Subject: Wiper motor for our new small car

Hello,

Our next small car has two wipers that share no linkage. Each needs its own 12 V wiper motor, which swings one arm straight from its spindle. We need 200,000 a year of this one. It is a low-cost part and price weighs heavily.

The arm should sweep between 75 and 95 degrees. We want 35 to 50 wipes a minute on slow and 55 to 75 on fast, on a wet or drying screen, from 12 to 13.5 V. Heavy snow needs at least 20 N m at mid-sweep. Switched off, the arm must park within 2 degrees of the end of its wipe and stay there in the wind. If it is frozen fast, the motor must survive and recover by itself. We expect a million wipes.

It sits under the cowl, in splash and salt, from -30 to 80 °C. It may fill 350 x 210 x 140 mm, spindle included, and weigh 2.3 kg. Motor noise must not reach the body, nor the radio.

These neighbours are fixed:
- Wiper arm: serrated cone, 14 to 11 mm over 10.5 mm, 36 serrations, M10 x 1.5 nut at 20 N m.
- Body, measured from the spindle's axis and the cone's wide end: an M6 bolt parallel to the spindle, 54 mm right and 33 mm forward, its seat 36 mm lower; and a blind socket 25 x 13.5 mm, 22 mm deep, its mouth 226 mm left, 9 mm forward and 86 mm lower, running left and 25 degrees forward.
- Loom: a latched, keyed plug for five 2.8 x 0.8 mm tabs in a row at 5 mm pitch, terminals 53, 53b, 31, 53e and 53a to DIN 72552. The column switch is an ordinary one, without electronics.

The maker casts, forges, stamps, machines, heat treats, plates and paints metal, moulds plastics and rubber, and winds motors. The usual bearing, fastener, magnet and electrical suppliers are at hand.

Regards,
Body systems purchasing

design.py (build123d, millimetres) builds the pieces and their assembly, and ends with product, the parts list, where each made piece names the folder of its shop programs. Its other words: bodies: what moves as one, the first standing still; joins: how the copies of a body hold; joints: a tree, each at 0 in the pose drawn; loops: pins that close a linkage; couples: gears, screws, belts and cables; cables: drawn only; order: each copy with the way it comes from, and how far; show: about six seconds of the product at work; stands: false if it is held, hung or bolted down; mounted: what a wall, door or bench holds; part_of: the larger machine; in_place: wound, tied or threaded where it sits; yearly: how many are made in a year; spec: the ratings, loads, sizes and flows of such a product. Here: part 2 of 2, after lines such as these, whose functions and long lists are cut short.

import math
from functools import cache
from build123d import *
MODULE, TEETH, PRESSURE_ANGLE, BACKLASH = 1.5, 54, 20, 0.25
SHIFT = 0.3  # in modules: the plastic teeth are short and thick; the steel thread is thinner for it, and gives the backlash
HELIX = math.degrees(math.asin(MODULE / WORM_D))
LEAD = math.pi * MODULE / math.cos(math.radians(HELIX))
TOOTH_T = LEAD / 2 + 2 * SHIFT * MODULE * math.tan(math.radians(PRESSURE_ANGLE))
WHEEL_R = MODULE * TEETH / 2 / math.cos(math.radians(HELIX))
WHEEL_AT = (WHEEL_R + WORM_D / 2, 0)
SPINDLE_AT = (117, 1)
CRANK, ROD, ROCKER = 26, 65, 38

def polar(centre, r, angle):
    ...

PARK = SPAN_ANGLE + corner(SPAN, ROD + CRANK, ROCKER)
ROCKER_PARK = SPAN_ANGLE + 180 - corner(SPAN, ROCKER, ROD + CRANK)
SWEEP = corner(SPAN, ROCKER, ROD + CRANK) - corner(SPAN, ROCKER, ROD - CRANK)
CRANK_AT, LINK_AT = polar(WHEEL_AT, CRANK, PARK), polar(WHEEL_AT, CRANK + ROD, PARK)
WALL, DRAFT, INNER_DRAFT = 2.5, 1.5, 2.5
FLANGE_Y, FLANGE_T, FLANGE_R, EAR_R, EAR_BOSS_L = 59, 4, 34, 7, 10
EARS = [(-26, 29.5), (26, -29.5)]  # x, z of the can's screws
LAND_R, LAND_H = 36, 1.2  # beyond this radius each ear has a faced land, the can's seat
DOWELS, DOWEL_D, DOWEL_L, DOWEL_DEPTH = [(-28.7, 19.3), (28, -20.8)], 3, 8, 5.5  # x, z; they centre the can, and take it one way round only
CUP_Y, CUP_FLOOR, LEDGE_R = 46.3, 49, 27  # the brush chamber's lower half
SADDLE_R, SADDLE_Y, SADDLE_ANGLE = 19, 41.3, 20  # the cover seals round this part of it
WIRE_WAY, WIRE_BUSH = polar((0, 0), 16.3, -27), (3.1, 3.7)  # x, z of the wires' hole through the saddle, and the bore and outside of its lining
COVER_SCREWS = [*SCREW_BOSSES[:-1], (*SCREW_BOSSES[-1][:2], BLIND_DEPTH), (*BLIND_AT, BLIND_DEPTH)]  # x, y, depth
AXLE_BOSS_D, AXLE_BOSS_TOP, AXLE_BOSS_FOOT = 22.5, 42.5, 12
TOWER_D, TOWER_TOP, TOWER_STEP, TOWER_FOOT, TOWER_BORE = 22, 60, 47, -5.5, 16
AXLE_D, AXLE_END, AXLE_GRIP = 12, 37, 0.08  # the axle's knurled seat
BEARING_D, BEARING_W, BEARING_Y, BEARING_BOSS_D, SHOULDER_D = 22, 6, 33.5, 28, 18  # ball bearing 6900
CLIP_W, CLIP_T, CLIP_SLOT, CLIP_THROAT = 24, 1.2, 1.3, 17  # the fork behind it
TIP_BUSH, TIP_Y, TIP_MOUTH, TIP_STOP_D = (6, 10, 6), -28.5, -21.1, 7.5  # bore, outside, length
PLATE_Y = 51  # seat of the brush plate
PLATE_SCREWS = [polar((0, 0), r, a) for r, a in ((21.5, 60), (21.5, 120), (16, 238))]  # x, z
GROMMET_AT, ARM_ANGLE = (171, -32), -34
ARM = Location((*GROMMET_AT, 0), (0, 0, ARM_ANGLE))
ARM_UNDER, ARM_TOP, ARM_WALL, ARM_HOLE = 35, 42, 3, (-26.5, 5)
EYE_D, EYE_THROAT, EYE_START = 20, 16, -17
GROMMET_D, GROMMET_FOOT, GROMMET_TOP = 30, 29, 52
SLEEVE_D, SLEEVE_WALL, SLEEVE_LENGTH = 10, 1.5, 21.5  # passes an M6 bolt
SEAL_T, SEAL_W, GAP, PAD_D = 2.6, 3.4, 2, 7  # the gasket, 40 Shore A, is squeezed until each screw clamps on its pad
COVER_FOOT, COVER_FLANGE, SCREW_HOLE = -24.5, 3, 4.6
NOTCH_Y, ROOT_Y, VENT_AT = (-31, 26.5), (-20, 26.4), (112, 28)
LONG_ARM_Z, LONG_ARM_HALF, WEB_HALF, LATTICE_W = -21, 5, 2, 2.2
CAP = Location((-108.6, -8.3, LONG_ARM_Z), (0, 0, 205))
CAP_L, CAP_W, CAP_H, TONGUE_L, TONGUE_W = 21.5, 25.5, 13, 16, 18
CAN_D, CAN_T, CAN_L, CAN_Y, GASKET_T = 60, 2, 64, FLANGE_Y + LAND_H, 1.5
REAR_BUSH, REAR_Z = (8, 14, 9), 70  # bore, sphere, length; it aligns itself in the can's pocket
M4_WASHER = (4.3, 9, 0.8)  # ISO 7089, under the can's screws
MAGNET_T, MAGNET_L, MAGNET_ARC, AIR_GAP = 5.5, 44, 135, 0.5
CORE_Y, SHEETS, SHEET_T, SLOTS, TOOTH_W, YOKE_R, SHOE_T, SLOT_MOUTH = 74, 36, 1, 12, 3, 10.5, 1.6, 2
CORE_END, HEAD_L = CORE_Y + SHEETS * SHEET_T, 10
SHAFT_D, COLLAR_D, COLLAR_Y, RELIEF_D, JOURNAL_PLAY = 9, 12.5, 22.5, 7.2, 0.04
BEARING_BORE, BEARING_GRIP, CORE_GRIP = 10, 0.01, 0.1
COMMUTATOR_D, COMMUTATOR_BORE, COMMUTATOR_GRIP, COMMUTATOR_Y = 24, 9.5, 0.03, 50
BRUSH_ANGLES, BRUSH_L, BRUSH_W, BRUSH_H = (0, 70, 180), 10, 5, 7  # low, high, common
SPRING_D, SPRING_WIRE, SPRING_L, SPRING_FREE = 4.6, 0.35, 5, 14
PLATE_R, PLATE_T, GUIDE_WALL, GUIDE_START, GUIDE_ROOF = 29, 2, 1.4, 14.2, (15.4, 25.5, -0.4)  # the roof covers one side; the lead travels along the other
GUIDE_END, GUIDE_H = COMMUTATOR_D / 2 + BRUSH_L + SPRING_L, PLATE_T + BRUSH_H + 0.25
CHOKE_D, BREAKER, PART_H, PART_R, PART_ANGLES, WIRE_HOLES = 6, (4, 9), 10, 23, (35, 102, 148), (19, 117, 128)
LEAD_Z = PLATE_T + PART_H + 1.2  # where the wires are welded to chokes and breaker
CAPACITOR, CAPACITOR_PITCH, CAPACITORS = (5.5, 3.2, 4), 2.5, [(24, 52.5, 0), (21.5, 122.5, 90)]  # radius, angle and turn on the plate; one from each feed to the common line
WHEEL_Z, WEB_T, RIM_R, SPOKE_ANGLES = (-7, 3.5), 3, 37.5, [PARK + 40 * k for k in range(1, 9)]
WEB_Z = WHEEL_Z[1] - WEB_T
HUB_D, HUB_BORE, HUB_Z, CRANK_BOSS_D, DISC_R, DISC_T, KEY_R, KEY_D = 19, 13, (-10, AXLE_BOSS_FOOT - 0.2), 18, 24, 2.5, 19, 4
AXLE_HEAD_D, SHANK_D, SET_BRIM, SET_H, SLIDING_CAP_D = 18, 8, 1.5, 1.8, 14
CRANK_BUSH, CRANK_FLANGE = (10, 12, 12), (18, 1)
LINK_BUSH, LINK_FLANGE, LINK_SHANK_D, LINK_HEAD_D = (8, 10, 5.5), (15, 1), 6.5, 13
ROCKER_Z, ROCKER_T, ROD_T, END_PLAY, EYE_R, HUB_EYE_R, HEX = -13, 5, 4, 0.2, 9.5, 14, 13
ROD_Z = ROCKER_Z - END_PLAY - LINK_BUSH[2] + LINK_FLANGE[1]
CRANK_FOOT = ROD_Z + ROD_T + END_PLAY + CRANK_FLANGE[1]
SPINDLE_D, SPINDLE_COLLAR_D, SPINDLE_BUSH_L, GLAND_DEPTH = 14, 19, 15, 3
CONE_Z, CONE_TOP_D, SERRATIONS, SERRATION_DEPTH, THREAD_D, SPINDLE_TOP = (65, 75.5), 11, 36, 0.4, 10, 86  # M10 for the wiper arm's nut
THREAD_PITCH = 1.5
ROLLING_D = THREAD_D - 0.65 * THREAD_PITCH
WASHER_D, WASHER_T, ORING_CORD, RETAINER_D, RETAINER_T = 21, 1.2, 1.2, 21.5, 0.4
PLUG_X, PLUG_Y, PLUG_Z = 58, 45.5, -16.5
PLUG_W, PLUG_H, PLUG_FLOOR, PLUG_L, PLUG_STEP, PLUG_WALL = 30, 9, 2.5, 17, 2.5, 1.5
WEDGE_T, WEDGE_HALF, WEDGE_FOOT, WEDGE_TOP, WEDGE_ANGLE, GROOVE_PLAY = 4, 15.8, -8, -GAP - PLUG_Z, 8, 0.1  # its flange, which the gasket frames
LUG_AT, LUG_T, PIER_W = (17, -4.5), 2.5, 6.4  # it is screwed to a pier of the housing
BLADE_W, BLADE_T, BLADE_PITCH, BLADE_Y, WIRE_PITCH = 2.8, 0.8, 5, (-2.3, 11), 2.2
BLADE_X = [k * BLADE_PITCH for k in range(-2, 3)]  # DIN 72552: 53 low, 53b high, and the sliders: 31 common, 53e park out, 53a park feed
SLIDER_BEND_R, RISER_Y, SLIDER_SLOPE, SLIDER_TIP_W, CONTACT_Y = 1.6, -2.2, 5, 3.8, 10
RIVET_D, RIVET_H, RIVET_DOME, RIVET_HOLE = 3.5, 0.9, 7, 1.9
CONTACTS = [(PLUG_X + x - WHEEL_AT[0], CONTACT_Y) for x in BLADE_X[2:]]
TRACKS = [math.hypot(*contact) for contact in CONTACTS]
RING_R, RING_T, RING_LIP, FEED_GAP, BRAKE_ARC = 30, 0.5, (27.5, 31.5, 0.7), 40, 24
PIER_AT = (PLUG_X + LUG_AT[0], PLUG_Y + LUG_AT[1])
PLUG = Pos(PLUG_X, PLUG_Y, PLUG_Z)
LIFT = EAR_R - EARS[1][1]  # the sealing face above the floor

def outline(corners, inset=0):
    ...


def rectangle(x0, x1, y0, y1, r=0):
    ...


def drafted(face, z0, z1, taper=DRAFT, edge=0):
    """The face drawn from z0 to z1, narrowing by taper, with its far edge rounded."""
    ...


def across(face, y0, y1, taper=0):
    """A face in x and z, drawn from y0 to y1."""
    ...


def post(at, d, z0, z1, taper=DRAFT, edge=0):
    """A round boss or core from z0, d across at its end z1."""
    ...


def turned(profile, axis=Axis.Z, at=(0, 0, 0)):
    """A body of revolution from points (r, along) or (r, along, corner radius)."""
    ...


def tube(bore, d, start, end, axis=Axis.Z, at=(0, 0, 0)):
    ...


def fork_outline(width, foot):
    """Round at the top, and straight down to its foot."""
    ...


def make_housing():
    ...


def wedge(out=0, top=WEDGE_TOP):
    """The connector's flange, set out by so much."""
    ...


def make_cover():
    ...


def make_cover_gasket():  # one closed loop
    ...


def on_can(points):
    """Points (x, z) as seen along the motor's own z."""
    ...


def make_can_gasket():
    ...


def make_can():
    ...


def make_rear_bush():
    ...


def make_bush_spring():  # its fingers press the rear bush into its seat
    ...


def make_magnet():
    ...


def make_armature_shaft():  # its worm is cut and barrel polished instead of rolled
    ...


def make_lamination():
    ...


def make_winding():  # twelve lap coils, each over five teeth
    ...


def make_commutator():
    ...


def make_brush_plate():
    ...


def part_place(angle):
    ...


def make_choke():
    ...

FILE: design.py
def make_breaker():
    with BuildPart() as breaker:
        Box(*BREAKER, PART_H, align=(Align.CENTER, Align.CENTER, Align.MIN))
        with Locations((0, -2, PART_H), (0, 2, PART_H)):
            Box(0.5, 2, 3)  # tabs
    return breaker.part

def make_capacitor():
    with BuildPart() as capacitor:
        Box(*CAPACITOR, align=(Align.CENTER, Align.CENTER, Align.MIN))
        with Locations((0, 0, CAPACITOR[2])), GridLocations(CAPACITOR_PITCH, 0, 2, 1):
            Cylinder(0.25, 3)  # leads
    return capacitor.part


def make_brush():
    with BuildPart() as brush:
        with Locations((COMMUTATOR_D / 2 + BRUSH_L, 0, 0)):
            Box(BRUSH_L + 1, BRUSH_W, BRUSH_H, align=(Align.MAX, Align.CENTER, Align.CENTER))
        Cylinder(COMMUTATOR_D / 2, BRUSH_H, mode=Mode.SUBTRACT)
    return brush.part


def make_brush_spring():
    return tube(SPRING_D - 2 * SPRING_WIRE, SPRING_D, 0, SPRING_L)


def make_bearing_clip():  # a fork that is slid in behind the ball bearing; the cover's floor keeps it there
    foot = COVER_FOOT + WALL + 0.5
    with BuildPart() as clip:
        with BuildSketch() as fork:
            add(fork_outline(CLIP_W - 0.2, foot))
            add([Rot(0, 0, 180) * fork_outline(CLIP_THROAT, -CLIP_W), rectangle(-CLIP_W, CLIP_W, 5.5, CLIP_W)], mode=Mode.SUBTRACT)
            fillet(fork.vertices().group_by(Axis.Y)[-1] + fork.vertices().group_by(Axis.Y)[0], 0.7)
            with Locations((0, foot + 4)):
                Circle(1.5, mode=Mode.SUBTRACT)  # to pull it out by
        extrude(amount=CLIP_T / 2, both=True)
    return clip.part


def gear_face(z):
    """The wheel's involute teeth at height z."""
    pressure = math.atan(math.tan(math.radians(PRESSURE_ANGLE)) / math.cos(math.radians(HELIX)))
    base, twist = WHEEL_R * math.cos(pressure), math.degrees(z * math.tan(math.radians(HELIX)) / WHEEL_R)
    radii = (WHEEL_R - (1.25 - SHIFT) * MODULE, WHEEL_R, WHEEL_R + MODULE)
    involute = lambda a: math.tan(a) - a
    flank = [(r, math.degrees(TOOTH_T / 2 / WHEEL_R + involute(pressure) - involute(math.acos(base / r)))) for r in radii]
    with BuildSketch(Plane.XY.offset(z)) as teeth:
        with BuildLine():
            for k in range(TEETH):
                rise, fall, following = ([polar((0, 0), r, twist + n * 360 / TEETH + side * a) for r, a in flank] for n, side in ((k, -1), (k, 1), (k + 1, -1)))
                ThreePointArc(*rise)
                Line(rise[2], fall[2])
                ThreePointArc(*fall[::-1])
                Line(fall[0], following[0])
        make_face()
    return teeth.sketch.face()


def make_contact_ring():
    def sector(r0, r1, contact, arc):
        middle = math.degrees(math.atan2(contact[1], contact[0]))
        return (Face(Wire.make_circle(r1)) - Face(Wire.make_circle(r0))) & outline([(0, 0), *[polar((0, 0), 2 * r1, middle + side * arc / 2) for side in (-1, 1)]])

    inner, outer = ((a + b) / 2 for a, b in zip(TRACKS, TRACKS[1:]))
    with BuildPart() as ring:
        with BuildSketch():
            Circle(RING_R)
            Circle(inner, mode=Mode.SUBTRACT)
            add(sector(TRACKS[0] - 2, inner + 1, CONTACTS[0], BRAKE_ARC))
            add(sector(outer, RING_R + 1, CONTACTS[2], FEED_GAP), mode=Mode.SUBTRACT)
            with PolarLocations((RING_R + RING_LIP[0]) / 2, 9, 50, 310, endpoint=True):
                Circle(0.6, mode=Mode.SUBTRACT)  # the plastic runs through, under the wheel's lip
        extrude(amount=RING_T)
    return ring.part


def crank_blank():
    """The wheel's metal core: a hub and a boss, tied by three ribs under a disc."""
    boss = polar((0, 0), CRANK, PARK)
    with BuildPart() as crank:
        add([post((0, 0), HUB_D, WEB_Z, z, 1) for z in HUB_Z])
        add([post((0, 0), 2 * DISC_R, WEB_Z, WEB_Z - DISC_T, 3), post(boss, CRANK_BOSS_D, WEB_Z, CRANK_FOOT, 1)])
        add([Rot(0, 0, PARK) * drafted(rectangle(0, CRANK, y - 1.6, y + 1.6), WEB_Z, HUB_Z[0] + 0.3, 1) for y in (-6.5, 0, 6.5)])
        add([post(polar((0, 0), KEY_R, a), KEY_D, WEB_Z - DISC_T, WEB_Z, 5) for a in SPOKE_ANGLES], mode=Mode.SUBTRACT)  # the plastic runs through
        split(bisect_by=Plane.XZ.offset(0.5 - DISC_R))  # a flat for the gate, between two spokes
    return crank.part


def make_crank():
    with BuildPart() as crank:
        add(crank_blank())
        with Locations(Plane.YX.offset(-HUB_Z[0])):
            CounterSinkHole(HUB_BORE / 2, HUB_BORE / 2 + 0.6, counter_sink_angle=90)
        with Locations(Plane((*polar((0, 0), CRANK, PARK), CRANK_FOOT), z_dir=(0, 0, -1))):
            CounterSinkHole(CRANK_BUSH[1] / 2, CRANK_BUSH[1] / 2 + CRANK_FLANGE[1], counter_sink_angle=90)
    return crank.part


@cache
def wheel_outside():
    """The wheel before its teeth are cut."""
    (z0, z1), tip, (r0, r1, lip) = WHEEL_Z, WHEEL_R + MODULE, RING_LIP
    with BuildPart() as wheel:
        add(turned([(0, z1), (r0, z1), (r0 + 0.2, z1 + lip), (r1 - 0.2, z1 + lip), (r1, z1), (tip + 0.02, z1), (tip - 0.09, z0), (RIM_R + 0.1, z0), (RIM_R, WEB_Z, 1), (0, WEB_Z)]))
        add([Rot(0, 0, a) * drafted(rectangle(KEY_R - 4, RIM_R + 1, -1.2, 1.2), WEB_Z, z0 + 0.5, 1) for a in SPOKE_ANGLES])
        add([post(polar((0, 0), KEY_R, a), KEY_D + 2, WEB_Z, WEB_Z - DISC_T - 2.2, 1) for a in SPOKE_ANGLES])  # heads under the core's disc
    return wheel.part


def make_worm_wheel():
    with BuildPart() as gaps:
        add(tube(2 * RIM_R + 1, 2 * WHEEL_R + 10, *WHEEL_Z))
        add(Solid.make_loft([gear_face(z).outer_wire() for z in (WHEEL_Z[0] - 1, WHEEL_Z[1] + 1)], ruled=True), mode=Mode.SUBTRACT)
    with BuildPart() as wheel:
        add(wheel_outside())
        add([crank_blank(), Pos(0, 0, WHEEL_Z[1] - RING_T) * make_contact_ring()], mode=Mode.SUBTRACT)
        add(gaps.part, mode=Mode.SUBTRACT)
    return wheel.part

def axle_profile(stock=0):
    r, seat, head = (HUB_BORE - JOURNAL_PLAY) / 2 + stock, (AXLE_D + AXLE_GRIP) / 2, HUB_Z[0] - END_PLAY
    return [(0, head - 2.4), (AXLE_HEAD_D / 2, head - 2.4, 0.5), (AXLE_HEAD_D / 2, head), (r, head, 0.5), (r, AXLE_BOSS_FOOT), (seat, AXLE_BOSS_FOOT),
            (seat, AXLE_END - 1.5), (seat - 0.5, AXLE_END), (0, AXLE_END)]


def make_wheel_axle():
    return turned(axle_profile())


def link(length, r0, r1):
    """The outline of a link from the origin along x, with an eye at each end."""
    turn = math.degrees(math.acos((r0 - r1) / length))
    with BuildSketch() as sketch:
        with BuildLine():
            CenterArc((0, 0), r0, turn, 360 - 2 * turn)
            CenterArc((length, 0), r1, -turn, 2 * turn)
            for side in (-1, 1):
                Line(polar((0, 0), r0, side * turn), polar((length, 0), r1, side * turn))
        make_face()
    return sketch.face()


def make_rod():
    with BuildPart() as rod:
        with BuildSketch():
            add(link(ROD, EYE_R - 0.5, EYE_R))
            Circle(SHANK_D / 2, mode=Mode.SUBTRACT)
        extrude(amount=ROD_T)
        with Locations(Plane((ROD, 0, 0), z_dir=(0, 0, -1))):
            CounterSinkHole(LINK_BUSH[1] / 2, LINK_BUSH[1] / 2 + LINK_FLANGE[1], counter_sink_angle=90)
    return rod.part


def make_flanged_bush(size, flange):
    (bore, d, length), (flange_d, t) = size, flange
    return turned([(bore / 2, t, 0.9 * t), (flange_d / 2, t), (flange_d / 2, 0), (d / 2, 0), (d / 2, t - length + 0.6), (d / 2 - 0.22, t - length), (bore / 2, t - length)])


def make_rocker():
    with BuildPart() as rocker:
        with BuildSketch():
            add(link(ROCKER, HUB_EYE_R, EYE_R))
            RegularPolygon(HEX / 2, 6, major_radius=False, mode=Mode.SUBTRACT)
        extrude(amount=ROCKER_T)
        with Locations((ROCKER, 0, ROCKER_T)):
            CounterSinkHole(LINK_SHANK_D / 2, LINK_SHANK_D / 2 + SET_BRIM, counter_sink_angle=90)  # a flush head passes under the wheel
    return rocker.part


def rivet_head(d, z=0):
    """The end of a profile: the head that is set on a shank of diameter d, under the face at z."""
    return [(0, z - SET_H), (d / 2 + SET_BRIM, z - SET_H, 0.8), (d / 2 + SET_BRIM, z)]


def crank_pin_profile(stock=0):
    r, top = (CRANK_BUSH[0] - JOURNAL_PLAY) / 2 + stock, WEB_Z - 0.8 - ROD_Z
    return [(SHANK_D / 2, 0), (SHANK_D / 2, ROD_T), (r, ROD_T), (r, top - 0.6), (r - 0.6, top), (0, top)]


def make_crank_pin():
    return turned(rivet_head(SHANK_D) + crank_pin_profile())


def make_sliding_cap():  # on the crank pin's head; it runs over the cover's floor and keeps the pin in
    r, bore, foot = SLIDING_CAP_D / 2, SHANK_D / 2 + SET_BRIM - 0.05, COVER_FOOT + WALL + END_PLAY - ROD_Z
    return turned([(0, foot), (r - 0.1, foot, 1), (r, -0.1), (bore, -0.1), (bore, -SET_H), (0, -SET_H)])


def link_pin_profile(stock=0):
    r, neck = (LINK_BUSH[0] - JOURNAL_PLAY) / 2 + stock, ROCKER_T + LINK_BUSH[2] + 2 * END_PLAY
    return [(LINK_SHANK_D / 2, 0), (LINK_SHANK_D / 2, ROCKER_T), (r, ROCKER_T), (r, neck), (LINK_HEAD_D / 2, neck), (LINK_HEAD_D / 2, neck + 2, 0.5), (0, neck + 2)]


def make_link_pin():
    return turned([(0, 0), (LINK_SHANK_D / 2 + SET_BRIM, 0), (LINK_SHANK_D / 2, SET_BRIM), *link_pin_profile()[1:]])


def spindle_profile(stock=0, thread=THREAD_D):
    r, seat, collar, neck = (SPINDLE_D - JOURNAL_PLAY) / 2, ROCKER_Z + ROCKER_T, TOWER_FOOT - 0.2, ROLLING_D / 2
    return [(0, seat), (SPINDLE_COLLAR_D / 2, seat), (SPINDLE_COLLAR_D / 2, collar), (r + stock, collar), (r + stock, CONE_Z[0] - 0.5), (r, CONE_Z[0]), (CONE_TOP_D / 2, CONE_Z[1]), (neck, CONE_Z[1]),
            (neck, CONE_Z[1] + 1.2), (thread / 2, CONE_Z[1] + 2), (thread / 2, SPINDLE_TOP - 0.8), (THREAD_D / 2 - 0.9, SPINDLE_TOP), (0, SPINDLE_TOP)]


def make_spindle():
    with BuildPart() as serration:
        for z, d in zip((CONE_Z[0] + 0.3, CONE_Z[1]), (SPINDLE_D - 0.1, CONE_TOP_D)):
            with BuildSketch(Plane.XY.offset(z)):
                half = 0.42 * math.pi * d / SERRATIONS
                Polygon((d / 2 - SERRATION_DEPTH, 0), (d / 2 + 0.05, -half), (d / 2 + 0.05, half), align=None)
        loft()
    with BuildPart() as spindle:
        add(turned(spindle_profile()))
        add([Rot(0, 0, (k + 0.5) * 360 / SERRATIONS) * serration.part for k in range(SERRATIONS)], mode=Mode.SUBTRACT)
        with BuildSketch(Plane.XY.offset(ROCKER_Z)):
            RegularPolygon(HEX / 2, 6, major_radius=False)  # keys the rocker
        extrude(amount=ROCKER_T)
        add(turned([*rivet_head(HEX + 1, ROCKER_Z), (0, ROCKER_Z)]))
    return spindle.part


def make_retainer():
    r, grip, t = RETAINER_D / 2, SPINDLE_D / 2 - 0.06, RETAINER_T
    with BuildPart() as retainer:
        add(turned([(grip, 1.1), (grip + 2, 0), (r, 0, 0.8), (r, 2), (r - t, 2), (r - t, t, 0.4), (grip + 2.1, t), (grip, 1.1 + 1.1 * t)]))
        with PolarLocations(grip, 6, 8):
            Box(4.6, 1.5, 6, mode=Mode.SUBTRACT)  # between the teeth
    return retainer.part


def grommet_profile():
    r, bore, top = GROMMET_D / 2, SLEEVE_D / 2 - 0.15, GROMMET_TOP
    return [(bore, GROMMET_FOOT), (r - 0.3, GROMMET_FOOT, 1.2), (r, ARM_UNDER, 0.5), (EYE_D / 2, ARM_UNDER), (EYE_D / 2, ARM_TOP), (r, ARM_TOP, 0.5), (r - 0.3, top, 0.5), (r - 1.5, top), (r - 2, top - 0.7),
            (8, top - 0.7), (7.8, top - 1.5), (bore, top - 1.5)]


def make_grommet():
    with BuildPart() as grommet:
        add(turned(grommet_profile()))
        for z0, z1 in ((GROMMET_FOOT + 1, ARM_UNDER - 0.5), (ARM_TOP + 0.5, GROMMET_TOP - 0.5)):
            add([tube(0, 1, z0, z1, at=(0, side * (GROMMET_D / 2 - 0.1), 0)) for side in (-1, 1)])  # seams
        add(post((-10.5, 0), 4, GROMMET_TOP - 1, GROMMET_TOP - 0.3, 10))  # pip
    return grommet.part


def make_sleeve():
    return tube(SLEEVE_D - 2 * SLEEVE_WALL, SLEEVE_D, 0, SLEEVE_LENGTH)


def cap_slot():
    """A little tighter than the tongue."""
    half = TONGUE_W / 2 - 0.2
    return Pos(0, 0, 0.2 - WEB_HALF) * Solid.extrude(outline([(0, -half), (TONGUE_L, -half, 4), (TONGUE_L, half, 4), (0, half)]), (0, 0, 2 * WEB_HALF - 0.4))


@cache
def cap_outside():
    with BuildPart() as cap:
        with BuildSketch():
            add(outline([(0, -CAP_W / 2), (CAP_L, -CAP_W / 2 + 0.5, 8.5), (CAP_L, CAP_W / 2 - 0.5, 8.5), (0, CAP_W / 2)]))
        extrude(amount=CAP_H / 2, both=True)
        fillet([e for e in cap.edges() if e.center().X > 1 and abs(e.center().Z) > CAP_H / 2 - 0.1], 5.5)
        chamfer(cap.faces().sort_by(Axis.X)[0].edges(), 0.7)
        with Locations(*[(8.5, v, side * (CAP_H / 2 - 0.1)) for v in (-4.2, 4.2) for side in (-1, 1)]):
            Cylinder(0.7, 15, rotation=(0, 90, 0))  # ribs
    return cap.part


def make_mounting_cap():
    with BuildPart() as cap:
        add(cap_outside())
        add(cap_slot(), mode=Mode.SUBTRACT)
    return cap.part


def blade_outline(tail, head=0):
    """A blade from its tail to its tip along y, with two wings that anchor it in the plastic; a slider's tail is wider over the length head."""
    w, wide, y = BLADE_W / 2, SLIDER_TIP_W / 2, 0.6
    end = [(wide, tail, 0.8), (wide, tail + head), (w, tail + head + 1)] if head else [(w, tail)]
    side = [*end, (w, y), (w + 0.5, y), (w + 0.5, y + 1.3), (w, y + 1.3), (w, BLADE_Y[1] - 1), (w - 0.6, BLADE_Y[1])]
    return side + [(-x, *rest) for x, *rest in side[::-1]]


def make_blade(tail=BLADE_Y[0]):
    with BuildPart() as blade:
        with BuildSketch():
            add(outline(blade_outline(tail)))
        extrude(amount=BLADE_T / 2, both=True)
    return blade.part


def contact_place():
    """The middle of the slider's strip at its rivet, whose dome rests on the ring."""
    z = WHEEL_Z[1] - PLUG_Z + RIVET_DOME - (RIVET_DOME - RIVET_H - BLADE_T / 2) * math.cos(math.radians(SLIDER_SLOPE))
    return Location((0, CONTACT_Y - PLUG_Y, z), (SLIDER_SLOPE, 0, 0))


def slider_path():
    """The middle of the slider's strip as (y, z), from the blade over the wheel's rim to its rivet."""
    _, y, z = contact_place().position
    return [(0, 0), (RISER_Y, 0), (RISER_Y, z + (RISER_Y - y) * math.tan(math.radians(SLIDER_SLOPE))), (y, z)]


def make_slider():
    with BuildPart() as slider:
        with BuildLine(Plane.YZ) as path:
            FilletPolyline(slider_path(), radius=SLIDER_BEND_R + BLADE_T / 2)
        with BuildSketch(Plane.XZ):
            Rectangle(BLADE_W, BLADE_T)
        sweep(path=path.line)
        add(make_blade(0))
        tip = blade_outline(-SLIDER_TIP_W / 2, SLIDER_TIP_W)
        add(contact_place() * drafted(outline(tip[:3] + tip[-3:]), -BLADE_T / 2, BLADE_T / 2, 0))
        add(contact_place() * tube(0, RIVET_HOLE, -1, 1), mode=Mode.SUBTRACT)
    return slider.part


def make_contact_rivet():  # as headed over
    t, shank = BLADE_T / 2, RIVET_HOLE / 2
    with BuildPart() as rivet:
        add(turned([(0, -t - RIVET_H), (RIVET_D / 2, -t - RIVET_H), (RIVET_D / 2, -t), (shank, -t), (shank, t), (1.4 * shank, t), (1.4 * shank, t + 0.4), (0, t + 0.4)]))
        with Locations((0, 0, RIVET_DOME - t - RIVET_H)):
            Sphere(RIVET_DOME, rotation=(90, 0, 0), mode=Mode.INTERSECT)
    return rivet.part


def terminals():
    return [Pos(x, 0, 0) * (make_blade() if k < 2 else make_slider()) for k, x in enumerate(BLADE_X)]


def shroud(wall, y0, y1):
    """The connector's shroud from y0 to y1, narrowing that way; with a wall, its hollow."""
    return across(rectangle(wall - PLUG_W / 2, PLUG_W / 2 - wall, wall - PLUG_H / 2, PLUG_H / 2 - wall, 2.5 - wall), y0, y1, 0.7)


def lug_hole():
    seat = -PLUG_Z - LUG_T
    return [post(LUG_AT, 6, -25, seat, 0.7), post(LUG_AT, 3.3, seat, 0.2 - PLUG_Z, 1)]


@cache
def connector_outside():
    x, half, seat = LUG_AT[0], PIER_W / 2 + 0.15, -PLUG_Z
    with BuildPart() as connector:
        add([across(wedge(), 0, WEDGE_T, 0.6), shroud(0, WEDGE_T - 1, PLUG_L)])
        add(shroud(PLUG_WALL, PLUG_L, PLUG_FLOOR), mode=Mode.SUBTRACT)
        with Locations((-4, PLUG_L, 0)):
            Box(PLUG_W, PLUG_STEP, 2 * PLUG_H, align=(Align.MIN, Align.MAX, Align.CENTER), mode=Mode.SUBTRACT)  # step in the mouth
        add([across(rectangle(c - 4.8, c + 4.8, PLUG_H / 2 + PLUG_WALL, WEDGE_TOP - PLUG_WALL, 0.8), WEDGE_T, 2, 1) for c in (-11, 0, 11)], mode=Mode.SUBTRACT)  # cores the flange out
        key = BLADE_X[0] + BLADE_PITCH / 2
        add(across(rectangle(key - 0.8, key + 0.8, 1, PLUG_H / 2 - 0.7), PLUG_FLOOR, PLUG_L, 0.7))  # keys the plug from the mouth down
        with BuildSketch(Plane.YZ):
            z, y = -PLUG_H / 2, PLUG_L - PLUG_STEP
            Polygon((y - 5.5, z + 0.5), (y - 5.5, z - 1.5), (y - 4.5, z - 1.5), (y - 0.5, z + 0.5), align=None)  # catch for the plug's latch
        extrude(amount=2, both=True)
        add([across(rectangle(c - 1.8, c + 1.8, -2, WEDGE_TOP), 0, RISER_Y) for c in BLADE_X[2:]])  # ribs that back the sliders
        add([across(rectangle(-15, -13.2, z - 0.5, z + 0.5), 0, RISER_Y, 0.6) for z in [(k - 0.5) * WIRE_PITCH for k in range(4)]])  # comb that grips the three wires
        add(across(rectangle(x - half - 1.4, x + half + 1.4, seat - 7, seat + 2), 0, 2 * LUG_AT[1], 0.6))  # lug; its cheeks straddle the pier
        add([across(rectangle(x - half, x + half, seat - 0.06, seat + 3), 2 * LUG_AT[1], 0, 0.6), *lug_hole()], mode=Mode.SUBTRACT)
    return connector.part


def make_connector():
    with BuildPart() as connector:
        add(connector_outside())
        add(terminals(), mode=Mode.SUBTRACT)
    return connector.part


def make_screw(d, length, head_d, head_h):  # thread-rolling, pan head: DIN 7500 C
    with BuildPart() as screw:
        add(turned([(0, -length), (0.4 * d, -length), (d / 2, 0.3 * d - length), (d / 2, 0), (head_d / 2, 0), (head_d / 2, head_h, 0.45 * head_h), (0, head_h)]))
        with Locations((0, 0, head_h)), PolarLocations(0, 2, 0, 180):
            Box(d, 0.22 * d, head_h, mode=Mode.SUBTRACT)  # cross recess
    return screw.part


def make_pin(bore, d, length, edge):  # a dowel or plain bush, with a lead-in at each end
    return turned([(bore / 2, 0), (d / 2 - edge, 0), (d / 2, 2 * edge), (d / 2, length - 2 * edge), (d / 2 - edge, length), (bore / 2, length)])


def make_oring():
    with BuildPart() as ring:
        Torus((SPINDLE_D + ORING_CORD) / 2, ORING_CORD / 2)
    return ring.part


if __name__ == "__main__":
    base = Pos(0, 0, LIFT)
    motor = base * Rot(-90, 0, 0)  # z along the armature
    plate = motor * Pos(0, 0, PLATE_Y)
    wheel, spindle = base * Pos(*WHEEL_AT), base * Pos(*SPINDLE_AT)
    rocker = spindle * Rot(0, 0, ROCKER_PARK)
    guides = [plate * Rot(0, 0, a) * Pos(0, 0, (PLATE_T + GUIDE_H) / 2) for a in BRUSH_ANGLES]
    lamination, magnet, brush, spring, choke, blade, slider = make_lamination(), make_magnet(), make_brush(), make_brush_spring(), make_choke(), make_blade(), make_slider()
    screw, small_screw, rivet, capacitor = make_screw(4, 12, 8, 3.1), make_screw(3, 8, 5.6, 2.4), make_contact_rivet(), make_capacitor()
    bush, dowel = make_pin(SPINDLE_D, TOWER_BORE, SPINDLE_BUSH_L, 0.25), make_pin(0, DOWEL_D, DOWEL_L, 0.2)
    assembly = Compound(children=[
        base * make_housing(),  # Housing-1
        base * make_cover(),  # Cover-1
        base * make_cover_gasket(),  # Cover gasket-1
        *[base * Location((x, y, -GAP - COVER_FLANGE), (180, 0, 0)) * screw for x, y, _ in COVER_SCREWS],  # Screw
        *[motor * Pos(x, y, CAN_Y + CAN_T + M4_WASHER[2]) * screw for x, y in on_can(EARS)],  # Screw
        *[motor * Pos(x, y, CAN_Y + CAN_T) * tube(*M4_WASHER[:2], 0, M4_WASHER[2]) for x, y in on_can(EARS)],  # Washer
        *[motor * Pos(x, y, CAN_Y + CAN_T - DOWEL_L) * dowel for x, y in on_can(DOWELS)],  # Dowel
        base * Pos(*VENT_AT, COVER_FOOT) * tube(0, 10, -0.4, 0),  # Vent-1
        motor * Pos(0, 0, CAN_Y) * make_can(),  # Can-1
        base * Location((0, FLANGE_Y + LAND_H / 2, 0), (90, 0, 0)) * make_can_gasket(),  # Can gasket-1
        *[motor * Location((0, 0, (CORE_Y + CORE_END - MAGNET_L) / 2), (0, 0, a - MAGNET_ARC / 2)) * magnet for a in (0, 180)],  # Magnet
        motor * Pos(0, 0, CAN_Y + REAR_Z) * make_rear_bush(),  # Rear bush-1
        motor * Pos(0, 0, CAN_Y + REAR_Z) * make_bush_spring(),  # Bush spring-1
        motor * Pos(0, 0, TIP_Y) * make_pin(*TIP_BUSH, 0.3),  # Tip bush-1
        motor * make_armature_shaft(),  # Armature shaft-1
        *[motor * Pos(0, 0, CORE_Y + k * SHEET_T) * lamination for k in range(SHEETS)],  # Lamination
        motor * make_winding(),  # Winding-1
        motor * make_commutator(),  # Commutator-1
        motor * Pos(0, 0, BEARING_Y) * tube(BEARING_BORE, 13.8, 0, BEARING_W),  # Bearing inner ring-1
        motor * Pos(0, 0, BEARING_Y) * tube(13.9, BEARING_D, 0, BEARING_W),  # Bearing outer ring-1
        base * Location((0, BEARING_Y + BEARING_W + CLIP_SLOT / 2, 0), (90, 0, 0)) * make_bearing_clip(),  # Bearing clip-1
        motor * Pos(*on_can([WIRE_WAY])[0]) * tube(*WIRE_BUSH, SADDLE_Y - 0.3, CUP_FLOOR + 0.2),  # Wire bush-1
        plate * make_brush_plate(),  # Brush plate-1
        *[plate * Pos(x, y, PLATE_T) * small_screw for x, y in on_can(PLATE_SCREWS)],  # Plate screw
        base * Location((*PIER_AT, -LUG_T), (180, 0, 0)) * small_screw,  # Plate screw
        *[guide * brush for guide in guides],  # Brush
        *[guide * Location((GUIDE_END, 0, 0), (0, -90, 0)) * spring for guide in guides],  # Brush spring
        *[plate * part_place(a) * choke for a in PART_ANGLES[:2]],  # Choke
        plate * part_place(PART_ANGLES[2]) * make_breaker(),  # Thermal breaker-1
        *[plate * Location((*polar((0, 0), r, a), PLATE_T), a + turn) * capacitor for r, a, turn in CAPACITORS],  # Capacitor
        base * PLUG * make_connector(),  # Connector-1
        *[base * PLUG * Pos(x, 0, 0) * blade for x in BLADE_X[:2]],  # Blade
        *[base * PLUG * Pos(x, 0, 0) * slider for x in BLADE_X[2:]],  # Slider

        *[base * PLUG * Pos(x, 0, 0) * contact_place() * rivet for x in BLADE_X[2:]],  # Contact rivet
        wheel * make_worm_wheel(),  # Worm wheel-1
        wheel * make_crank(),  # Crank-1
        wheel * Pos(0, 0, WHEEL_Z[1] - RING_T) * make_contact_ring(),  # Contact ring-1
        wheel * make_wheel_axle(),  # Wheel axle-1
        base * Location((*CRANK_AT, ROD_Z), (0, 0, PARK)) * make_rod(),  # Rod-1
        base * Location((*LINK_AT, ROD_Z), (180, 0, 0)) * make_flanged_bush(LINK_BUSH, LINK_FLANGE),  # Rod bush-1
        base * Location((*CRANK_AT, CRANK_FOOT), (180, 0, 0)) * make_flanged_bush(CRANK_BUSH, CRANK_FLANGE),  # Crank bush-1
        base * Pos(*CRANK_AT, ROD_Z) * make_crank_pin(),  # Crank pin-1
        base * Pos(*CRANK_AT, ROD_Z) * make_sliding_cap(),  # Sliding cap-1
        base * Location((*LINK_AT, ROCKER_Z + ROCKER_T), (180, 0, 0)) * make_link_pin(),  # Link pin-1
        rocker * Pos(0, 0, ROCKER_Z) * make_rocker(),  # Rocker-1
        rocker * make_spindle(),  # Spindle-1
        *[spindle * Pos(0, 0, z) * bush for z in (TOWER_FOOT, TOWER_TOP - GLAND_DEPTH - SPINDLE_BUSH_L)],  # Spindle bush
        spindle * Pos(0, 0, TOWER_TOP - GLAND_DEPTH + ORING_CORD / 2 + 0.2) * make_oring(),  # O-ring-1
        spindle * Pos(0, 0, TOWER_TOP) * tube(SPINDLE_D + 0.1, WASHER_D, 0, WASHER_T),  # Thrust washer-1
        spindle * Pos(0, 0, TOWER_TOP + WASHER_T + 0.05) * make_retainer(),  # Retainer-1
        base * ARM * make_grommet(),  # Grommet-1
        base * ARM * Pos(0, 0, GROMMET_FOOT) * make_sleeve(),  # Sleeve-1
        base * CAP * make_mounting_cap(),  # Mounting cap-1
    ])


def made(name, material, finish, **more):
    return {name: {"folder": name.lower().replace(" ", "_"), "material": material, "finish": finish, **more}}


def bought(name, what, material, finish, **more):
    return {name: {"bought": what, "material": material, "finish": finish, **more}}


def rolling_screw(name, d, pitch, length):
    thread = {"male": True, "d": d, "pitch": -pitch, "from": [0, 0, 0], "to": [0, 0, -length]}
    return bought(name, f"thread-rolling screw DIN 7500 C M{d} x {length}", "case-hardened steel", "zinc steel", threads=[thread])


def at(x, y, z):
    return [x, y, z + LIFT]


def on_plate(r, angle, z, side=0):
    """A point given about the brush plate."""
    x, y = polar(polar((0, 0), r, angle), side, angle + 90)
    return at(x, PLATE_Y + z, -y)


def wire(finish, *points, d=1.4):
    return {"d": d, "finish": finish, "through": [["frame", *p] for p in points]}


def inlet(k):
    """The lead of a choke or the breaker on which its wire from the connector ends."""
    return on_plate(PART_R, PART_ANGLES[k], LEAD_Z, (2, 2, -2)[k])


def feed(k, finish):
    """From a terminal through the connector's comb and the saddle, behind the brush plate to a choke or the breaker; and on to its brush."""
    hole, z, r = WIRE_HOLES[k], PLUG_Z + WIRE_PITCH * k, LEDGE_R - 1.5
    x, y, (u, w) = PLUG_X + BLADE_X[k], PLUG_Y - 1, polar(WIRE_WAY, 0.85, 120 * k)
    start = at(x, y, PLUG_Z + BLADE_T / 2) if k < 2 else at(x - 1, PLUG_Y + RISER_Y - BLADE_T / 2, z)
    run = [(at(x - 3, y, z), [-1, 0, 0]), (at(PLUG_X - 16, y, z), [-1, 0, 0]), (at(30, SADDLE_Y - 0.8, z), [-1, 0, 0]), (at(u + 3, SADDLE_Y - 2.3, w - 2),),
           (at(u, SADDLE_Y - 0.3, w), [0, 1, 0]), (at(u, CUP_FLOOR, w), [0, 1, 0]), *[(on_plate(24.5 - 1.5 * k, a, -1),) for a in range(45, hole - 10, 25)]]
    past = [] if k else [(on_plate(PART_R + 3, PART_ANGLES[k], LEAD_Z, -2.5),)]  # round the choke's other lead
    return [wire(finish, (start,), *run, (on_plate(r, hole, 0), [0, 1, 0]), (on_plate(r, hole, 8), [0, 1, 0]), *past, (inlet(k),)),
            wire("copper", (on_plate(PART_R, PART_ANGLES[k], LEAD_Z, (-2, -2, 2)[k]),), (on_plate(21, BRUSH_ANGLES[k], LEAD_Z + 1.5, (3, 3, -3)[k]),),
                 (on_plate(21, BRUSH_ANGLES[k], GUIDE_H - 0.1, 1.2), [0, -1, 0]))]


def suppressor(k):
    """A capacitor's sleeved leads, to its choke and to the breaker; the first reaches the breaker round the plate's rim."""
    r, a, turn = CAPACITORS[k]
    along, side = polar((0, 0), CAPACITOR_PITCH / 2, turn)
    live, common = ((on_plate(r + way * along, a, PLATE_T + CAPACITOR[2] + 1.2, way * side), REAR) for way in (-1, 1))
    rim = [] if k else [(on_plate(LEDGE_R, angle, LEAD_Z - 1.5),) for angle in range(60, 136, 15)]
    return [wire("black plastic", live, (inlet(k),), d=0.8), wire("black plastic", common, *rim, (inlet(2),), d=0.8)]


def names(piece, count):
    return [f"{piece}-{k + 1}" for k in range(count)]


def put(copies, way, travel, **more):
    return {"put": copies if isinstance(copies, list) else [copies], "from": way, "travel": travel, **more}


UP, DOWN, FRONT, REAR = [0, 0, 1], [0, 0, -1], [0, -1, 0], [0, 1, 0]
BLACK_STEEL = "blackened steel"
product = {
    "name": "Windscreen wiper gearmotor",
    "yearly": 200000,
    "pieces": {
        **made("Housing", "aluminium A380", "aluminium"),
        **made("Cover", "aluminium A380", "aluminium"),
        **made("Cover gasket", "rubber NBR", "black rubber"),
        **made("Can gasket", "rubber NBR", "black rubber"),
        **made("Can", "steel DC01", "black paint"),
        **made("Armature shaft", "steel C45", "steel", set=True),
        **made("Lamination", "steel DC01", "steel"),
        **made("Bearing clip", "spring steel", "steel"),
        **made("Brush plate", "PBT-GF30", "black plastic"),
        **made("Brush spring", "stainless steel 304", "stainless steel"),
        **made("Connector", "PBT-GF30", "#3c3c3c plastic"),
        **made("Blade", "brass C260", "tin"),
        **made("Slider", "phosphor bronze", "tin", flexible=True),
        **made("Worm wheel", "acetal (POM)", "white plastic"),
        **made("Crank", "zinc", "zinc"),
        **made("Contact ring", "brass C260", "brass"),
        **made("Wheel axle", "case-hardening steel 16MnCr5", "steel"),
        **made("Rod", "structural steel S355", "steel"),
        **made("Rocker", "structural steel S355", "steel"),
        **made("Crank pin", "bolt steel 23MnB4", "steel", set=True),
        **made("Sliding cap", "acetal (POM)", "white plastic"),
        **made("Link pin", "bolt steel 23MnB4", "steel", set=True),
        **made("Spindle", "bolt steel 23MnB4", BLACK_STEEL, set=True, threads=[{"male": True, "d": THREAD_D, "pitch": THREAD_PITCH, "from": [0, 0, SPINDLE_TOP], "to": [0, 0, CONE_Z[1] + 2]}]),  # black-passivated zinc
        **made("Grommet", "rubber EPDM", "#484644 rubber"),
        **made("Sleeve", "mild steel S235", "zinc steel"),
        **made("Mounting cap", "rubber EPDM", "#302a26 rubber"),
        **rolling_screw("Screw", 4, 0.7, 12),
        "Washer": {"bought": "ISO7089 M4"},
        **rolling_screw("Plate screw", 3, 0.5, 8),
        "Dowel": {"bought": "ISO2338 3x8"},
        "O-ring": {"bought": "ORING 14x1.2", "material": "rubber NBR"},
        "Bearing inner ring": {"bought": "BEARING 6900"},
        "Bearing outer ring": {"bought": "BEARING 6900"},
        **bought("Rear bush", "spherical sintered bronze bush 8 x 14 x 9, self-aligning", "sintered bronze", "bronze"),
        **bought("Bush spring", "retaining spring for a 14 mm spherical bush", "spring steel", BLACK_STEEL, flexible=True),
        **bought("Tip bush", "sintered bronze bush 6 x 10 x 6", "sintered bronze", "bronze"),
        **bought("Spindle bush", "wrapped composite bush 14 x 16 x 15", "mild steel strip with sintered bronze and PTFE lining", "tin-plated steel"),
        **bought("Rod bush", "flanged composite bush 8 x 10 x 5.5, flange 15", "mild steel strip with sintered bronze and PTFE lining", "tin-plated steel"),
        **bought("Crank bush", "flanged composite bush 10 x 12 x 12, flange 18", "mild steel strip with sintered bronze and PTFE lining", "tin-plated steel"),
        **bought("Contact rivet", "bimetal contact rivet for motor loads, head 3.5 x 0.9, shank 1.8, 25 A peak", "silver tin oxide, bonded to copper", "silver", grams=0.1),
        **bought("Thrust washer", "thrust washer 14 x 21 x 1.2, black zinc flake", "spring steel", BLACK_STEEL),
        **bought("Retainer", "push-on retaining clip for a 14 mm shaft, six teeth", "stainless spring steel 301", "stainless steel", flexible=True),
        **bought("Vent", "self-adhesive vent membrane 10 mm", "polyester fleece", "white plastic"),  # the fleece carries a PTFE membrane
        **bought("Magnet", "ferrite arc magnet R28 x R22.5 x 44", "hard ferrite", "dark grey", grams=70),
        **bought("Winding", "enamelled copper wire 0.6 mm with slot insulation, 12 coils of 17 turns", "copper", "copper", grams=85),
        **bought("Commutator", "hook commutator 24 x 9.5 x 14, 12 bars", "copper on phenolic", "copper", grams=20),
        **bought("Brush", "copper-graphite brush 5 x 7 x 10 with lead", "copper graphite", "#4a3428", grams=1.5),
        **bought("Wire bush", "silicone insulating sleeving 3.1 x 3.7, 8 long", "silicone", "black rubber"),
        **bought("Choke", "rod-core choke 1.5 uH 10 A", "copper on ferrite", "copper", grams=2),
        **bought("Capacitor", "radial ceramic capacitor 1 uF 100 V X7R, pitch 2.5", "ceramic in epoxy", "blue plastic", grams=0.3),
        **bought("Thermal breaker", "self-resetting bimetal motor protector 12 V 8 A", "steel", "steel", grams=2)},
    "bodies": {
        "frame": ["Housing-1"],
        "armature": ["Armature shaft-1", *names("Lamination", SHEETS), "Winding-1", "Commutator-1", "Bearing inner ring-1"],
        "wheel": ["Worm wheel-1", "Crank-1", "Contact ring-1", "Crank bush-1"],
        "rod": ["Rod-1", "Rod bush-1", "Crank pin-1", "Sliding cap-1"],
        "spindle": ["Spindle-1", "Rocker-1", "Link pin-1", "Retainer-1"]},
    "joins": [
        *[[copy, "Housing-1", "press"] for copy in (*names("Spindle bush", 2), *names("Dowel", 2), "Tip bush-1", "Wire bush-1", "Wheel axle-1")],
        *[[copy, "Armature shaft-1", "press"] for copy in (*names("Lamination", SHEETS), "Commutator-1", "Bearing inner ring-1")],
        *[[copy, "Brush plate-1", "glue"] for copy in (*names("Choke", 2), *names("Capacitor", 2), "Thermal breaker-1")],
        *[["Connector-1", copy, "overmould"] for copy in names("Blade", 2) + names("Slider", 3)],
        *[[rivet, slider, "stake"] for rivet, slider in zip(names("Contact rivet", 3), names("Slider", 3))],
        *[[copy, "Can-1", "glue"] for copy in names("Magnet", 2)],
        ["Bush spring-1", "Can-1", "press"], ["Rod bush-1", "Rod-1", "press"], ["Crank bush-1", "Crank-1", "press"], ["Sliding cap-1", "Crank pin-1", "press"], ["Vent-1", "Cover-1", "glue"],
        ["Winding-1", "Lamination-1", "tie"], ["Winding-1", "Commutator-1", "weld"], ["Worm wheel-1", "Crank-1", "overmould"], ["Worm wheel-1", "Contact ring-1", "overmould"],
        ["Armature shaft-1", "Bearing inner ring-1", "stake"], ["Crank pin-1", "Rod-1", "stake"], ["Link pin-1", "Rocker-1", "stake"], ["Spindle-1", "Rocker-1", "stake"], ["Retainer-1", "Spindle-1", "clamp"],
        ["Grommet-1", "Housing-1", "snap"], ["Sleeve-1", "Grommet-1", "press"], ["Mounting cap-1", "Cover-1", "press"]],
    "joints": [
        {"name": "motor", "type": "hinge", "on": "frame", "moves": "armature", "at": at(0, BEARING_Y, 0), "axis": REAR},
        {"name": "crank", "type": "hinge", "on": "frame", "moves": "wheel", "at": at(*WHEEL_AT, 0), "axis": UP},
        {"name": "rod", "type": "hinge", "on": "wheel", "moves": "rod", "at": at(*CRANK_AT, ROCKER_Z / 2), "axis": UP},
        {"name": "wipe", "type": "hinge", "on": "frame", "moves": "spindle", "at": at(*SPINDLE_AT, 0), "axis": UP, "range": [0, round(SWEEP + 0.05, 1)]}],
    "loops": [{"between": ["rod", "spindle"], "at": at(*LINK_AT, ROD_Z + ROD_T / 2), "axis": UP}],
    "couples": [{"follows": "crank", "drive": "motor", "ratio": 1 / TEETH, "between": ["Worm wheel-1", "Armature shaft-1"]}],
    "cables": [*feed(0, "green plastic"), *feed(1, "yellow plastic"), *feed(2, "black plastic"), *suppressor(0), *suppressor(1)],
    "order": [
        {"put": ["Housing-1"]},
        put("Spindle bush-1", DOWN, 25), put("Spindle bush-2", UP, 25),  # on a stepped mandrel, which stops on the tower's end
        put("Tip bush-1", REAR, 100), put(names("Dowel", 2), REAR, 15), put("Wire bush-1", REAR, 25),
        {"group": "brush gear", "steps": [
            {"put": ["Brush plate-1"]},
            *[{"put": [f"{piece}-{k + 1}"], "path": [[-r * math.cos(math.radians(a)), 0, r * math.sin(math.radians(a))], [0, 20, 0]]} for k, a in enumerate(BRUSH_ANGLES) for piece, r in (("Brush spring", 20), ("Brush", 14))],
            put([*names("Choke", 2), *names("Capacitor", 2), "Thermal breaker-1"], REAR, 15)]},  # wired on the bench, with the brushes hooked back
        put("@brush gear", REAR, 25), put(names("Plate screw", 3), REAR, 25),
        {"group": "core", "steps": [{"put": ["Lamination-1"]}, *[put(copy, REAR, 10) for copy in names("Lamination", SHEETS)[1:]]]},  # stacked on a mandrel with keys in the slots
        {"group": "armature", "steps": [
            {"put": ["Armature shaft-1"]}, put(["Bearing inner ring-1", "Bearing outer ring-1"], REAR, 110), put("Commutator-1", REAR, 90), put("@core", REAR, 70),
            {"put": ["Winding-1"], "in_place": "wound"}]},  # epoxy coated before winding; then the bars are skimmed and the whole is balanced
        put("@armature", REAR, 100), put("Bearing clip-1", DOWN, 45), put("Can gasket-1", REAR, 90),  # the brushes are unhooked here
        {"group": "stator", "steps": [{"put": ["Can-1"]}, put("Rear bush-1", FRONT, 80), put("Bush spring-1", FRONT, 80), put(names("Magnet", 2), FRONT, 60)]},
        put("@stator", REAR, 85), put(names("Washer", 2), REAR, 80), put(names("Screw", 8)[6:], REAR, 80),
        {"group": "connector", "steps": [
            {"put": names("Blade", 2) + names("Slider", 3)}, put(names("Contact rivet", 3), DOWN, 10), put("Connector-1", REAR, 20),  # it is moulded round them
            {"put": ["Cover gasket-1"], "path": [[0, 22, 0], [0, 0, -40]]}]},
        put("@connector", DOWN, 50), put("Plate screw-4", DOWN, 45),  # the three wires are pressed into the comb and welded to their terminals
        {"group": "wheel", "steps": [{"put": ["Crank-1", "Contact ring-1"]}, put("Worm wheel-1", UP, 20), put("Crank bush-1", DOWN, 20)]},  # it is moulded round them
        put("@wheel", DOWN, 50, lead=TEETH * LEAD / math.tan(math.radians(HELIX)), at=at(*WHEEL_AT, 0)), put("Wheel axle-1", DOWN, 80),  # with grease on teeth, ring and axle
        {"group": "rod", "steps": [{"put": ["Rod-1"]}, put("Rod bush-1", DOWN, 10), put("Crank pin-1", UP, 15), put("Sliding cap-1", DOWN, 10)]},
        {"group": "linkage", "steps": [{"put": ["Rocker-1"]}, put("Spindle-1", UP, 15), put("@rod", DOWN, 25), put("Link pin-1", DOWN, 20)]},
        put("@linkage", DOWN, 130), put("O-ring-1", UP, 35), put("Thrust washer-1", UP, 35), put("Retainer-1", UP, 35),
        put("Cover-1", DOWN, 45), put(names("Screw", 6), DOWN, 40), put("Vent-1", DOWN, 10),
        put("Grommet-1", [*polar((0, 0), 1, ARM_ANGLE), 0], 30), put("Sleeve-1", UP, 30), put("Mounting cap-1", [*polar((0, 0), 1, CAP.orientation.Z), 0], 20)],
    "show": [{"move": {"motor": 2 * 360 * TEETH}, "seconds": 6, "steady": True}],
    "spec": {"volts": 12, "watts": 50, "grams": 2030, "grease": "NLGI 2 lithium, 12 g, on worm mesh, wheel axle and park contacts", "mates": [["Spindle-1", "M10"]], "loads": [{"joint": "wipe", "newton_metres": 25}],
             "work": [{"drive": "motor", "by": "motor", "out": "crank", "travel": 360 / TEETH, "newtons": 21000, "rated": 750}]},  # at stall, greased, in N mm; the linkage makes 25 N m of it at mid-sweep
    "stands": False, "mounted": ["Sleeve-1", "Mounting cap-1"], "part_of": "car"}
